We need a hold-down clamp for our aluminium frame modules, the ones that go into stages, stands and screen walls. It's a hand-worked lock that stays on one frame and pulls the next one up tight. Crews do a couple of hundred a day, often in near darkness. So no tools on site, nothing loose to drop, and they must be able to tell by touch how it's set. Getting hold of the next frame shouldn't take more than 10 N. An ordinary hand gives about 2 N m, 2.5 at a push, and I'd like 900 N in the joint at 2. It should survive a passing jerk of 1.6 kN.

The profile is fixed. It's 40 mm deep, with a slot in both faces: mouth 8.2, lips 2 thick, channel 16.5 wide and 12 deep from the face. There are 9 mm holes through the middle on the slot's centreline. We fit the locks once in our frame shop, where tools are fine, and the fitters want to be able to pin each one with a 3 mm screw. The next frame may start 3 mm away and 1 mm out of line. Locked, nothing may stand more than 50 mm off the profile's face or need more than a 50 mm circle to turn in. Unlocked, nothing may stick out past the joint face, because frames get slid against each other. Keep it under 70 g, as there are several on every module. It will see damp tents.

We'll want 30,000 a year, with spares, at €2.50 each to make, tooling included. We're a moulding and cold-forming shop. Our moulds take two side slides at most, and there's no lathe time to spare.

---

**What the joint asks for**

From the outer face of the first profile to the inside of the next one's lips is 40 + 2 = 42 mm. With a 3 mm gap it is 45. I design for 0.9 kN standing in the joint, 1.6 kN passing, 2.5 N m on the tightening control and 4 N m on anything a crew can force against a stop.

**Decisions**

1. **A screw pulls, not a cam.** A cam that closes 3 mm in a quarter turn rises 1.9 mm per radian. On an 8 mm radius with friction 0.25, 0.9 kN needs 0.9 × (1.9 + 2.0) = 3.5 N m, more than a hand gives. Its slope of 0.24 is also too close to the friction to hold. An M8 thread has a lead angle of about 3° and holds itself.

2. **Two controls on one bolt.** A hammer head enters the next slot, turns 90° and hooks behind the lips. A single knob won't do: fixed to the bolt, it can't turn further once the head stops on the channel walls; running on the thread, it turns the head only by friction. So a top handle is fixed to the bolt, and a wing knob runs on the thread below it. A loose slot nut would avoid the head, but it is one more thing to drop.

3. **A skewed head makes its own stop.** The head is 7.1 mm wide, for two 8.2 mouths 1 mm out of line, and 16.4 long. A rectangle that long has corners 8.8 mm from the axis, and the channel wall is at 8.25, so it would jam early. Skewed by 14°, the leading corners reach only 7.4 and pass. The trailing ones reach 8.8 and stop the head at about 90°. The head's nose is a 32° cone rising from a flat under 5 mm across, which finds a slot 1 mm out of line.

4. **The head's strength.** At 1.6 kN each side carries 800 N about 2.7 mm out from the 7.0 mm shank. That is 2,160 N mm on 7.1 × 3.6² / 6 = 15.3 mm³, or 141 MPa, which is modest for cold-headed steel.

5. **A guide block that the slot holds.** Its 13 mm foot lies in the channel. Its 7.9 mm neck stands between the lips, so it can't turn or lift out. A round steel sleeve, moulded into the block, sits on the profile's face and takes the clamping force. An arm carries a 3.2 mm hole for the fitters' screw, 15.2 mm from the axis and clear of the knob's 22 mm hub.

6. **ABS for block, knob and handle.** Together they weigh about 8 g. The same shapes in zinc would weigh about 49 g and take the lock past 100 g. The clamping force stays off the plastic. On the 108 mm² of loaded rim of an ABS cup, 900 N would be 8.3 MPa. I allow 10.5 standing, a quarter of ABS's strength, but a cup that creeps slackens stages and screen walls. So a steel sleeve, 18.5 mm outside, 13 inside and 8.5 high, runs from the flange to the profile's face. Its 1 mm floor has an 11 mm hole; the block's plastic fills the hole and spreads over the floor, so the sleeve can't come off. It adds a piece, an operation and about 8 g.

7. **Steel carries the thrust.** The knob turns a steel insert whose 17.5 mm flange stands 0.1 mm proud and bears on the sleeve. The knob's plastic carries torque only. A plain bore in the insert passes over the thread's run-out, so the knob clamps any grip from 39.4 to 46.5 mm. Without the 2.5 mm of plain bore below the thread, the range would start at 41.9 and leave 0.1 mm for a thin profile.

8. **What a hand gets out of it.** The flange runs greased on the sleeve. Torque over force is 0.20 (pitch) + 0.62 (thread, friction 0.15) + 1.16 (flange, 0.15 at 7.7 mm) = 1.98 mm. So 2 N m gives 1.0 kN, and 2.5 N m gives 1.3 kN, still below the 1.6 kN that the head is worked out for. Dry, at 0.25, the flange would take 1.92 mm, and 2 N m would give only 0.73 kN. The flange takes most of the torque, and its radius follows from the spring inside the sleeve.

9. **The spring pulls the head home.** It is 0.8 mm stainless wire, 12.4 mm outside, five active coils and 22.5 mm free. Its rate is 70,000 × 0.8⁴ / (8 × 11.6³ × 5) = 0.46 N/mm. With the flange on the sleeve it has 6.5 + 1.6 = 8.1 mm of room, against 6.4 solid. The push is then 14.4 × 0.46 = 6.6 N.

10. **A handle that shows the head.** Handle and head are parallel, so a hand feels how the buried head lies. Raised ribs on one wing of the knob tell it from the handle. A thin nut jams against the handle's blind insert, so the handle turns the bolt both ways. The bolt enters that insert by 6.5 mm, less than one diameter, but this thread carries only the jam nut and the hand. The insert has 0.7 mm of full thread beyond the bolt's tip, more than the 0.63 mm of a half turn, so the handle can always be lined up.

**Making at 30,000 a year**

- **Bolt:** C10C wire, headed, trimmed, thread rolled, zinc plated. Turned from 18.5 mm bar it would use about 170 g of steel for a 29 g part, and lathe time we don't have.
- **Guide block:** moulded over its sleeve, along the bolt's axis. The two grooves for the lips use both permitted side slides.
- **Wing knob and top handle:** moulded over their inserts, parted at the wings' lower edge, with pockets from below to keep sections thin.
- **Knob insert:** C10C, cold formed, pierced, groove and knurl rolled, tapped, zinc plated.
- **Steel sleeve:** C10C, cold formed, pierced, zinc plated.
- **Spring:** cold coiled with closed ends.
- **Bought:** ISO 4035 M8 jam nut; blind knurled M8 moulding insert, 12 × 10 mm.

**Assembly**

1. Mould knob and handle over their inserts, and the block over its sleeve.
2. Stand the bolt head down in a slotted fixture.
3. Slide on the block, sleeve up, drop in the spring and grease the sleeve's rim and the bolt's thread up to the jam nut's place.
4. Run the knob down, boss first.
5. Screw on the jam nut and handle, line the handle up with the head, and tighten the nut against the insert.
6. Check slide, return and clamping on sample profiles whose hole is cut open to the end.

To fit a lock to a frame, the handle, nut, knob, spring and block come off again, because the head can't pass a 9 mm hole. So I use no thread locker. The block slides into the channel from the profile's end, so it has to go in before the frame is closed.

**Check against the brief**

- **900 N at 2 N m:** met by the sum, 2 / (0.82 + 0.15 × 7.7) = 1.0 kN, as long as the greased flange's friction stays under 0.18. That is to be tested, with a grease that doesn't crack ABS. The thread needs the grease too: at 0.25 it would take 1.04 mm, and 2 N m would give 0.83 kN. With only the flange dry, 2 N m would give 0.73 kN, and 0.9 kN would take 2.5 N m.
- **1.6 kN jerk:** to be tested. The sleeve keeps it off the plastic; an ABS cup's rim would see 1,600 / 108 = 15 MPa.
- **Engaging under 10 N:** met with the frames in line, 14.4 × 0.46 = 6.6 N; to be tested with them 1 mm out of line, when the cone has to push the bolt sideways.
- **3 mm gap:** met. With the knob three turns loose the head reaches 45.75 mm, and 45 is needed.
- **1 mm out of line:** met at nominal sizes, by 0.1 mm. The cone finds the slot, and with the frames touching, the two mouths leave 8.2 − 1 = 7.2 mm for the 7.1 mm head. A 7.6 mm head would have to shift a frame by 0.4 mm. The bolt moves over by 0.5 mm, and the 7.0 mm shank has 0.6 mm of play in the block. The tolerances of mouths, head and plating can use up that 0.1 mm: they have to be added up, and the head made narrower if they do, and below 7.0 mm the shank with it. Profiles with tight mouths have to be tried. M8 is rolled from about 7.1 mm, so the thread on this shank needs gauging too.
- **50 mm off the face:** met, 39.2 mm when locked.
- **50 mm circle:** met, 44 mm over the knob.
- **Nothing past the joint face:** met. The jam nut stops the knob at a grip of 46.5 mm, or 45.8 if lining up the handle takes all its 0.7 mm. Backed off that far, the flange rests 2 + 22.5 − 1.6 = 22.9 mm off the profile's face, and the head's nose is 46.5 + 8.5 + 5 = 60 mm below the flange. That is 37.1 mm into the 40 mm profile, so 2.9 mm inside, or about 1.8 mm with the lock upright and its weight on the spring. With a bolt 5 mm longer and a spring 2 mm shorter, the head would stand about 4 mm out. The short bolt leaves about 10 mm of finger room under the handle when locked, which has to be tried.
- **70 g:** met. I aimed at 50 g; the volumes add up to about 63 g.
- **No tools on site, nothing loose:** met by the layout; that the jam nut holds the handle against 4 N m is to be tested.
- **3 mm pinning screw:** met, with a 3.2 mm hole. The screw has to cross 4.5 mm of empty channel below the foot to reach the channel's floor.
- **Told by touch, damp tents:** to be tested. Steel is zinc plated, if the jam nut is ordered so, and the spring is stainless.
- **€2.50:** not costed. The headed bolt and the two stock parts serve it; the sleeve doesn't. Tooling, 30,000 locks and their spares have to be added up before release. On a closed frame, every piece but the block and its sleeve can be replaced.

Other weak spots:

- The grease on the sleeve wears off in use, and the joint then falls towards the dry 0.73 kN. How long it lasts needs a test. As 0.73 kN misses the 900 N, the flange needs a lasting washer or coating with a friction of 0.12 at most, which allows for a dry thread too, or the locks a set greasing interval.
- A 120 N thumb on one wing gives an estimated 30 MPa in the knob's pocket corners, against 42 for a single push. Every hard locking repeats it, so that needs a fatigue test, and the corners a larger radius or thicker walls if they crack.
- Off the frame, the block slides loosely on the bolt.

design.py (build123d, millimetres) builds the pieces and their assembly, and ends with product, the parts list, where each made piece names the folder of its shop programs. Its other words: bodies: what moves as one, the first standing still; joins: how the copies of a body hold; joints: a tree, each at 0 in the pose drawn; after: joints that move first; stops: copies that meet at the end of a range; springs: their two ends; order: each copy with the way it comes from, and how far; show: about six seconds of the product at work; stands: false if it is held, hung or bolted down; mounted: what a wall, door or bench holds; part_of: the larger machine; yearly: how many are made in a year; spec: the ratings, loads, sizes and flows of such a product.

FILE: design.py
from math import copysign, cos, radians, tan

from build123d import *


THREAD, PITCH = 8, 1.25  # ISO metric M8: bolt, jam nut and both inserts
DRAFT, GRIP_DRAFT, PIN_DRAFT = 1, 1.5, 0.5  # on walls, round knob and handle, in bores
WALL, CORE_R, FLOOR_R = 2, 0.7, 0.5  # where the mouldings are cored from below

# The frame system's own extrusion, for which alone the lock is sold; the bolt crosses one profile and the lips of the next
FRAME_DEPTH, SLOT_W, SLOT_LIP = 40, 8.2, 2  # the channel behind the lips is 16.5 wide

# Hammer bolt
BOLT_L, THREAD_L, RUN_OUT = 81, 26.5, 2 * PITCH  # tip, and the thread's incomplete end
SHANK_D, TIP_CHAMFER, UNDER_HEAD_R = 7, 0.8, 0.6
HEAD_L, HEAD_W, HEAD_H = 15, 7.1, 5  # passes two slots' mouths that are 1 mm out of line
HEAD_SKEW, HEAD_CORNER_R = 14, 0.6  # turned clockwise, the short corners clear the channel's walls and the long ones stop on them
HEAD_D, HEAD_RIM, CROWN_D, CROWN_R = 18.5, 1, 5.5, 1.5  # the crown that the head is cut from; its 32 degree cone finds the slot

# Guide block
CUP_D, CUP_H, CUP_BORE = 18.5, 8.5, 13  # the cup is a steel sleeve that the block is moulded into
SLEEVE_FLOOR, SLEEVE_HOLE = 1, 11  # the block's plastic fills the hole and spreads over the floor
CUP_DEPTH, GUIDE_D = 6.5, 8.2
FOOT_W, FOOT_H, FOOT_R, ARM = 13, 5.1, 1, 12  # slides in the profile's channel
NECK_W, NECK_H = SLOT_W - 0.3, SLOT_LIP + 0.4  # slides between the slot's lips
FIX_D, FIX_X = 3.2, 15.2
WINDOW_W = 3.8  # where the bore breaks through the neck; widened to leave no feather edge
CORE_X, FOOT_CORE_L = 6, 12  # pocket under the foot
NECK_CORES = ((-9, 5), (6.7, 1.5))  # middle and length of the pockets under the neck
ARM_H = FOOT_H + NECK_H
BLOCK_H = ARM_H + CUP_H
FLOOR_H = BLOCK_H - CUP_DEPTH

SPRING_D, WIRE = 12.4, 0.8
SPRING_L, COILS = 22.5, 5  # free length and active coils

# Wing knob: it only turns its insert, and carries none of the clamping force
KNOB_SPAN, KNOB_H, KNOB_CORNER_R, KNOB_EDGE_R = 43.5, 8.2, 2.5, 1.5
KNOB_W, KNOB_HUB, KNOB_BLEND = 11.5, 22, 22  # sizes from front to back
BOSS_D, BOSS_H, BOSS_R = 19.5, 2.2, 0.4
KNOB_WALL, KNOB_END = 2.5, 3  # over and beside the wings' pockets, and beyond them
KNOB_CORE_R = 1.5  # the pockets' corners, which bear the thumb's push
RIB_X, RIB_PITCH, RIBS, RIB_W, RIB_H, RIB_DRAFT = 8.4, 2.6, 5, 1.3, 0.6, 20
RIB_L, HUB_RIB_L, HUB_RIB_Y = 7, 2.2, 6.2  # plan of the ribs

# Top handle
HANDLE_SPAN, HANDLE_W, HANDLE_H, HANDLE_HUB = 38.5, 9, 8.2, 16
HANDLE_CORNER_R, HANDLE_BLEND, HANDLE_EDGE_R = 2.5, 1.5, 1.2
DOME_D, DOME_H = 13, 1.5  # roofs the insert's closed end
LIP_D, LIP_H = 15.4, 0.7
POCKET_X, POCKET_L, POCKET_W = 12.5, 7.4, 4.4
POCKET_DEPTH = 6

# Inserts: grooved against pulling out and knurled against turning; the knurl is drawn plain
TOP_LAND, GROOVE_W, GROOVE_DEPTH, MOUTH_D, TAP_DRILL = 3, 2, 0.7, 8.4, 6.8

KNOB_INSERT_D, FLANGE_D, FLANGE_H, INSERT_R = 14, 17.5, 3, 0.4
FLANGE_PROUD = 0.1  # keeps the boss off the cup
RECESS, RELIEF = 1.6, 4.1  # depths of the spring's seat, and of the plain bore that passes over the thread's run-out
KNOB_INSERT_L = KNOB_H + BOSS_H + FLANGE_PROUD

# Handle insert: a bought blind one, whose closed end keeps the melt out of the thread and the bolt off the handle's cap
HANDLE_INSERT_D = 12
HANDLE_INSERT_L, END_WALL, TOP_CHAMFER = 10, 0.8, 2
TAP_RUN_OUT = 2  # from the full thread to the bore's cold-formed floor; a bottoming tap needs 1.5 pitches
COLLAR_D = 10
COLLAR_L = 2
HANDLE_THREAD_L = HANDLE_INSERT_L - END_WALL - TAP_RUN_OUT

# Jam nut, ISO 4035
NUT_AF, NUT_H = 13, 4

# Places along the bolt, and turns about it
BLOCK_Z, KNOB_Z = 12.8, 56.7
SPRING_TURN, KNOB_TURN, NUT_TURN = 90, -14, 36
TIP_GAP = 0.7  # of full thread over the bolt's tip: more than the half turn that lines the handle up with the head
HANDLE_Z = BOLT_L + TIP_GAP - HANDLE_THREAD_L + COLLAR_L
NUT_Z = HANDLE_Z - COLLAR_L - NUT_H
SEAT_Z = BLOCK_Z + FLOOR_H
KNOB_INSERT_Z = -BOSS_H - FLANGE_PROUD


def drafted(plan, height, radius=0, z=0, angle=DRAFT):
    """Each face of a plan extruded up or down from z, narrowing by the draft, its far edge rounded."""
    solids = []
    for outline in plan.faces():
        with BuildPart() as body:
            extrude(Pos(Z=z) * outline, height, dir=(0, 0, 1))
            walls = [face for face in body.faces() if abs(face.normal_at().Z) < 0.001]
            draft(walls, Plane.XY.offset(z), copysign(angle, height))
            if radius:
                fillet(body.edges().group_by(Axis.Z)[-1 if height > 0 else 0], radius)
        solids.append(body.part)
    return solids


def head_section():
    """Half section of the crown and the plain shank, with the radius between them."""
    with BuildSketch(Plane.XZ) as section:
        Polygon((0, 0), (CROWN_D / 2, 0), (HEAD_D / 2, HEAD_H - HEAD_RIM), (HEAD_D / 2, HEAD_H),
                (SHANK_D / 2, HEAD_H), (SHANK_D / 2, BOLT_L - THREAD_L), (0, BOLT_L - THREAD_L), align=None)
        fillet(section.vertices().sort_by_distance((CROWN_D / 2, 0))[0], CROWN_R)
        fillet(section.vertices().sort_by_distance((SHANK_D / 2, HEAD_H))[0], UNDER_HEAD_R)
    return section.sketch


def head_plan():
    """The parallelogram that the head is trimmed to."""
    x, y, skew = HEAD_L / 2, HEAD_W / 2, HEAD_W / 2 * tan(radians(HEAD_SKEW))
    with BuildSketch() as plan:
        Polygon((-x - skew, -y), (x - skew, -y), (x + skew, y), (-x + skew, y), align=None)
        fillet(plan.vertices(), HEAD_CORNER_R)
    return plan.sketch


def make_hammer_bolt():
    with BuildPart() as bolt:
        revolve(head_section(), Axis.Z)
        extrude(head_plan(), BOLT_L, mode=Mode.INTERSECT)
        with BuildSketch(Plane.XY.offset(BOLT_L)):
            Circle(THREAD / 2)
        extrude(amount=-THREAD_L)
        chamfer(bolt.edges().sort_by(Axis.Z)[-1], TIP_CHAMFER)
    return bolt.part


def guide_bore():
    """The block's bore, narrowest at the floor of the cup."""
    with BuildPart() as bore:
        with BuildSketch(Plane.XY.offset(FLOOR_H)):
            Circle(GUIDE_D / 2)
        extrude(amount=-FLOOR_H, taper=-PIN_DRAFT)
    return bore.part


def lip_groove(reach):
    """The room for one lip of the profile, on the +y side: flat above, where the cup bears, with all the draft below."""
    fall = (reach - NECK_W / 2) * tan(radians(2 * DRAFT))
    with BuildPart() as groove:
        with BuildSketch(Plane.YZ):
            Polygon((NECK_W / 2, FOOT_H), (reach, FOOT_H - fall), (reach, ARM_H), (NECK_W / 2, ARM_H), align=None)
        extrude(amount=reach, both=True)
        with Locations((0, 0, FOOT_H)):
            Box(WINDOW_W, NECK_W / 2, NECK_H, align=(Align.CENTER, Align.MIN, Align.MIN))
        add(guide_bore(), mode=Mode.SUBTRACT)
    return groove.part


def make_guide_block():
    groove = lip_groove(ARM + CUP_D)
    with BuildPart() as block:
        with BuildSketch(mode=Mode.PRIVATE) as plan:
            with Locations((-ARM / 2, 0)):
                SlotCenterToCenter(ARM, CUP_D)
            Rectangle(2 * (ARM + CUP_D), FOOT_W, mode=Mode.INTERSECT)
            fillet([v for v in plan.vertices() if abs(v.Y) > NECK_W / 2], 2 * FOOT_R)
        add(drafted(plan.sketch, -ARM_H, FOOT_R, z=ARM_H))
        with BuildSketch(Plane.XY.offset(ARM_H)):
            Circle(SLEEVE_HOLE / 2)
        extrude(amount=SLEEVE_FLOOR)
        with BuildSketch(Plane.XY.offset(ARM_H + SLEEVE_FLOOR)):
            Circle(CUP_BORE / 2)
        extrude(amount=FLOOR_H - ARM_H - SLEEVE_FLOOR)
        add(guide_bore(), mode=Mode.SUBTRACT)
        with BuildSketch(Plane.XY.offset(ARM_H)), Locations((-FIX_X, 0)):
            Circle(FIX_D / 2)
        extrude(amount=-ARM_H, taper=-PIN_DRAFT, mode=Mode.SUBTRACT)
        with PolarLocations(0, 2):
            add(groove, mode=Mode.SUBTRACT)
        with BuildSketch(mode=Mode.PRIVATE) as foot_core:
            with Locations((-CORE_X, 0)):
                RectangleRounded(FOOT_CORE_L, FOOT_W - 2 * WALL, CORE_R, align=(Align.MAX, Align.CENTER))
            with Locations((-FIX_X, 0)):
                Circle(FIX_D, mode=Mode.SUBTRACT)
            fillet(foot_core.vertices().group_by(Axis.X)[0], CORE_R)
        add(drafted(foot_core.sketch, FOOT_H - WALL, FLOOR_R), mode=Mode.SUBTRACT)
        with BuildSketch(mode=Mode.PRIVATE) as neck_cores:
            for x, length in NECK_CORES:
                with Locations((x, 0)):
                    RectangleRounded(length, NECK_W - 2 * WALL, CORE_R)
        add(drafted(neck_cores.sketch, ARM_H - WALL, FLOOR_R), mode=Mode.SUBTRACT)
    return block.part


def make_steel_sleeve():
    with BuildPart() as sleeve:
        with BuildSketch():
            Circle(CUP_D / 2)
            Circle(SLEEVE_HOLE / 2, mode=Mode.SUBTRACT)
        extrude(amount=CUP_H)
        with BuildSketch(Plane.XY.offset(CUP_H)):
            Circle(CUP_BORE / 2)
        extrude(amount=SLEEVE_FLOOR - CUP_H, mode=Mode.SUBTRACT)
    return sleeve.part


def make_spring():
    with BuildPart() as spring:
        with BuildSketch():
            Circle(SPRING_D / 2)
            Circle(SPRING_D / 2 - WIRE, mode=Mode.SUBTRACT)
        extrude(amount=SPRING_L)
    return spring.part


def insert_blank(diameter, length):
    """An insert's grooved body on z = 0, without its hole."""
    with BuildPart() as blank:
        with BuildSketch():
            Circle(diameter / 2)
        extrude(amount=length)
        with BuildSketch(Plane.XY.offset(length - TOP_LAND)):
            Circle(diameter / 2)
            Circle(diameter / 2 - GROOVE_DEPTH, mode=Mode.SUBTRACT)
        extrude(amount=-GROOVE_W, mode=Mode.SUBTRACT)
    return blank.part


def knob_blank():
    with BuildPart() as blank:
        add(insert_blank(KNOB_INSERT_D, KNOB_INSERT_L))
        with BuildSketch():
            Circle(FLANGE_D / 2)
        extrude(amount=FLANGE_H)
        fillet(blank.edges().filter_by_position(Axis.Z, FLANGE_H, FLANGE_H), INSERT_R)
    return blank.part


def handle_blank():
    with BuildPart() as blank:
        add(insert_blank(HANDLE_INSERT_D, HANDLE_INSERT_L - COLLAR_L))
        chamfer(blank.edges().sort_by(Axis.Z)[-1], TOP_CHAMFER)
        with BuildSketch():
            Circle(COLLAR_D / 2)
        extrude(amount=-COLLAR_L)
    return blank.part


def make_knob_insert():
    with BuildPart() as insert:
        add(knob_blank())
        with Locations(-Plane.XY):
            Hole(CUP_BORE / 2, RECESS)
            Hole(MOUTH_D / 2, RELIEF)
        with Locations(-Plane.XY.offset(RELIEF), Plane.XY.offset(KNOB_INSERT_L)):
            CounterSinkHole(THREAD / 2, MOUTH_D / 2, KNOB_INSERT_L - RELIEF, counter_sink_angle=90)
    return insert.part


def make_handle_insert():
    with BuildPart() as insert:
        add(handle_blank())
        with Locations(-Plane.XY.offset(-COLLAR_L)):
            Hole(TAP_DRILL / 2, HANDLE_INSERT_L - END_WALL)
            CounterSinkHole(THREAD / 2, MOUTH_D / 2, HANDLE_THREAD_L, counter_sink_angle=90)
    return insert.part


def wing_plan(span, width, corner, hub, blend):
    """Two wings blended into a round hub."""
    with BuildSketch() as plan:
        RectangleRounded(span, width, corner)
        Circle(hub / 2)
        fillet([v for v in plan.vertices() if abs(v.Y) > 0 and abs(v.X) < hub / 2], blend)
    return plan.sketch


def make_wing_knob():
    plan = wing_plan(KNOB_SPAN, KNOB_W, KNOB_CORNER_R, KNOB_HUB, KNOB_BLEND)
    with BuildPart() as knob:
        add(drafted(plan, KNOB_H, KNOB_EDGE_R, angle=GRIP_DRAFT))
        with BuildSketch():
            Circle(BOSS_D / 2)
        extrude(amount=-BOSS_H, taper=DRAFT)
        fillet(knob.edges().group_by(Axis.Z)[0], BOSS_R)
        with BuildSketch(mode=Mode.PRIVATE) as cores:
            add(wing_plan(KNOB_SPAN - 2 * KNOB_END, KNOB_W - 2 * KNOB_WALL, CORE_R, KNOB_HUB - 2 * KNOB_WALL, KNOB_BLEND + KNOB_WALL))
            Circle(BOSS_D / 2 + CORE_R / 2, mode=Mode.SUBTRACT)
            offset(amount=-KNOB_CORE_R)  # in and out again rounds all four corners
            offset(amount=KNOB_CORE_R)
        add(drafted(cores.sketch, KNOB_H - KNOB_WALL, FLOOR_R), mode=Mode.SUBTRACT)
        with BuildSketch(mode=Mode.PRIVATE) as ribs:
            with Locations([(RIB_X + k * RIB_PITCH, 0) for k in range(RIBS)]):
                SlotOverall(RIB_L, RIB_W, rotation=90)
            with Locations([(RIB_X - RIB_PITCH, side * HUB_RIB_Y) for side in (-1, 1)]):
                SlotOverall(HUB_RIB_L, RIB_W, rotation=90)
        add(drafted(ribs.sketch, RIB_H, z=KNOB_H, angle=RIB_DRAFT))
        add(Pos(Z=KNOB_INSERT_Z) * knob_blank(), mode=Mode.SUBTRACT)
    return knob.part


def make_top_handle():
    plan = wing_plan(HANDLE_SPAN, HANDLE_W, HANDLE_CORNER_R, HANDLE_HUB, HANDLE_BLEND)
    with BuildPart() as handle:
        add(drafted(plan, HANDLE_H, HANDLE_EDGE_R, angle=GRIP_DRAFT))
        with BuildSketch(Plane.XZ):
            with BuildLine():
                TangentArc((0, HANDLE_H + DOME_H), (DOME_D / 2, HANDLE_H), tangent=(1, 0))
                Polyline((DOME_D / 2, HANDLE_H), (0, HANDLE_H), (0, HANDLE_H + DOME_H))
            make_face()
        revolve(axis=Axis.Z)
        with BuildSketch():
            Circle(LIP_D / 2)
            Circle(HANDLE_INSERT_D / 2, mode=Mode.SUBTRACT)
        extrude(amount=-LIP_H)
        with BuildSketch(mode=Mode.PRIVATE) as pockets, Locations((-POCKET_X, 0), (POCKET_X, 0)):
            RectangleRounded(POCKET_L, POCKET_W, CORE_R)
        add(drafted(pockets.sketch, POCKET_DEPTH, FLOOR_R), mode=Mode.SUBTRACT)
        add(handle_blank(), mode=Mode.SUBTRACT)
    return handle.part


def make_jam_nut():
    corner = NUT_AF / 2 / cos(radians(30))
    bevel = (corner - NUT_AF / 2) * tan(radians(30))
    with BuildPart() as nut:
        with BuildSketch(Plane.XZ):
            Polygon((THREAD / 2, 0), (NUT_AF / 2, 0), (corner, bevel), (corner, NUT_H - bevel), (NUT_AF / 2, NUT_H), (THREAD / 2, NUT_H), align=None)
        revolve(axis=Axis.Z)
        with BuildSketch():
            RegularPolygon(corner, 6)
        extrude(amount=NUT_H, mode=Mode.INTERSECT)
    return nut.part


if __name__ == "__main__":
    assembly = Compound(children=[
        Location((0, 0, BLOCK_Z)) * make_guide_block(),  # Guide block-1
        Location((0, 0, BLOCK_Z + ARM_H)) * make_steel_sleeve(),  # Steel sleeve-1
        Location((0, 0, 0)) * make_hammer_bolt(),  # Hammer bolt-1
        Location((0, 0, SEAT_Z), (0, 0, SPRING_TURN)) * make_spring(),  # Spring-1
        Location((0, 0, KNOB_Z), (0, 0, KNOB_TURN)) * make_wing_knob(),  # Wing knob-1
        Location((0, 0, KNOB_Z + KNOB_INSERT_Z), (0, 0, KNOB_TURN)) * make_knob_insert(),  # Knob insert-1
        Location((0, 0, NUT_Z), (0, 0, NUT_TURN)) * make_jam_nut(),  # Jam nut-1
        Location((0, 0, HANDLE_Z)) * make_top_handle(),  # Top handle-1
        Location((0, 0, HANDLE_Z)) * make_handle_insert(),  # Handle insert-1
    ])

FLANGE_Z = KNOB_Z + KNOB_INSERT_Z
DEGREES = 360 / PITCH  # of the knob, for each mm along the thread
BACK_OFF = NUT_Z - KNOB_Z - KNOB_H  # until the knob meets the jam nut
RUN_DOWN = FLANGE_Z + RELIEF - (BOLT_L - THREAD_L + RUN_OUT)  # until the insert meets the thread's run-out
LIFT = BLOCK_Z - HEAD_H  # until the head meets the block
PUSH = FLANGE_Z + BACK_OFF - BLOCK_Z - BLOCK_H  # until the flange of the backed-off knob meets the cup
GRIP = FRAME_DEPTH + SLOT_LIP  # from the cup's underside to the head; the thread covers 39.4 to 46.5
HOOKED = LIFT + ARM_H - GRIP  # the bolt's place with its head behind the next profile's lips
SHUT = (BLOCK_Z + BLOCK_H - FLANGE_Z - HOOKED) * DEGREES  # the knob's turn at which it clamps that frame
LOOSE = SHUT + 2 * 360
UP = [0, 0, 1]


def m8(male, start, end):
    return [{"male": male, "d": THREAD, "pitch": PITCH, "from": [0, 0, start], "to": [0, 0, end]}]


product = {
    "name": "Hammer-head quick lock",
    "yearly": 30000,
    "pieces": {
        "Guide block": {"folder": "guide_block", "material": "ABS", "finish": "black plastic"},
        "Steel sleeve": {"folder": "steel_sleeve", "material": "cold-heading steel C10C", "finish": "zinc steel"},
        "Hammer bolt": {"folder": "hammer_bolt", "material": "cold-heading steel C10C", "finish": "zinc steel",
                        "threads": m8(True, BOLT_L - THREAD_L, BOLT_L)},
        "Spring": {"folder": "spring", "material": "stainless spring steel 301", "finish": "stainless steel"},
        "Wing knob": {"folder": "wing_knob", "material": "ABS", "finish": "black plastic"},
        "Knob insert": {"folder": "knob_insert", "material": "cold-heading steel C10C", "finish": "zinc steel",
                        "threads": m8(False, RELIEF, KNOB_INSERT_L)},
        "Top handle": {"folder": "top_handle", "material": "ABS", "finish": "black plastic"},
        "Handle insert": {"bought": "blind knurled moulding insert M8, 12 x 10", "material": "steel", "finish": "zinc steel",
                          "threads": m8(False, -COLLAR_L, HANDLE_THREAD_L - COLLAR_L)},
        "Jam nut": {"bought": "ISO4035 M8"},
    },
    "bodies": {
        "block": ["Guide block-1", "Steel sleeve-1"],
        "bolt": ["Hammer bolt-1", "Jam nut-1", "Top handle-1", "Handle insert-1"],
        "knob": ["Wing knob-1", "Knob insert-1"],
    },
    "joins": [["Guide block-1", "Steel sleeve-1", "overmould"], ["Wing knob-1", "Knob insert-1", "overmould"], ["Top handle-1", "Handle insert-1", "overmould"]],
    "joints": [
        {"name": "bolt", "type": "turn-slide", "on": "block", "moves": "bolt", "at": [0, 0, BLOCK_Z], "axis": UP,
         "range": [-PUSH, LIFT], "after": {"clamp": BACK_OFF * DEGREES}},
        {"name": "clamp", "type": "screw", "on": "bolt", "moves": "knob", "at": [0, 0, KNOB_Z], "axis": UP,
         "pitch": PITCH, "range": [-RUN_DOWN * DEGREES, BACK_OFF * DEGREES]},
    ],
    "stops": [
        {"joint": "bolt.slide", "at": -PUSH, "between": ["Knob insert-1", "Steel sleeve-1"]},
        {"joint": "bolt.slide", "at": LIFT, "between": ["Hammer bolt-1", "Guide block-1"]},
        {"joint": "clamp", "at": -RUN_DOWN * DEGREES, "between": ["Knob insert-1", "Hammer bolt-1"]},  # the thread's end
        {"joint": "clamp", "at": BACK_OFF * DEGREES, "between": ["Knob insert-1", "Jam nut-1"]},
    ],
    "springs": [{"copy": "Spring-1", "from": ["block", [0, 0, SEAT_Z]], "to": ["knob", [0, 0, FLANGE_Z + RECESS]]}],
    "order": [
        {"put": ["Hammer bolt-1"]},
        {"group": "block", "steps": [{"put": ["Steel sleeve-1"]}, {"put": ["Guide block-1"], "from": [0, 0, -1], "travel": 15}]},
        {"put": ["@block"], "from": UP, "travel": 80},
        {"put": ["Spring-1"], "from": UP, "travel": 70},
        {"group": "knob", "steps": [{"put": ["Knob insert-1"]}, {"put": ["Wing knob-1"], "from": UP, "travel": 15}]},
        {"put": ["@knob"], "from": UP, "travel": 40},
        {"put": ["Jam nut-1"], "from": UP, "travel": 20},
        {"group": "handle", "steps": [{"put": ["Handle insert-1"]}, {"put": ["Top handle-1"], "from": UP, "travel": 15}]},
        {"put": ["@handle"], "from": UP, "travel": 15},
    ],
    "show": [
        {"move": {"clamp": LOOSE}, "seconds": 1},
        {"move": {"bolt.slide": HOOKED}, "seconds": 1},
        {"move": {"bolt.turn": -90}, "seconds": 0.6},
        {"move": {"clamp": SHUT}, "seconds": 1.3},
        {"move": {"clamp": LOOSE}, "seconds": 1},
        {"move": {"bolt.turn": 0}, "seconds": 0.5},
        {"move": {"bolt.slide": 0, "clamp": 0}, "seconds": 1},
    ],
    "spec": {
        "size": [45, None, 86],
        "grams": 63,
        "loads": [
            {"joint": "clamp", "newton_metres": 2.5},
            {"joint": "clamp", "newtons": 120},  # the same torque, from a thumb on one wing
            {"joint": "bolt.turn", "newton_metres": 4},
            {"on": "Hammer bolt-1", "newtons": 1600, "way": [0, 0, -1], "at": [0, 0, HEAD_H]},  # a passing pull on the joint, above the 0.9 kN that stands
        ],
    },
    "stands": False,

    "mounted": ["Guide block-1"],  # in the slot of the frame's profile
    "part_of": "aluminium frame module",
}
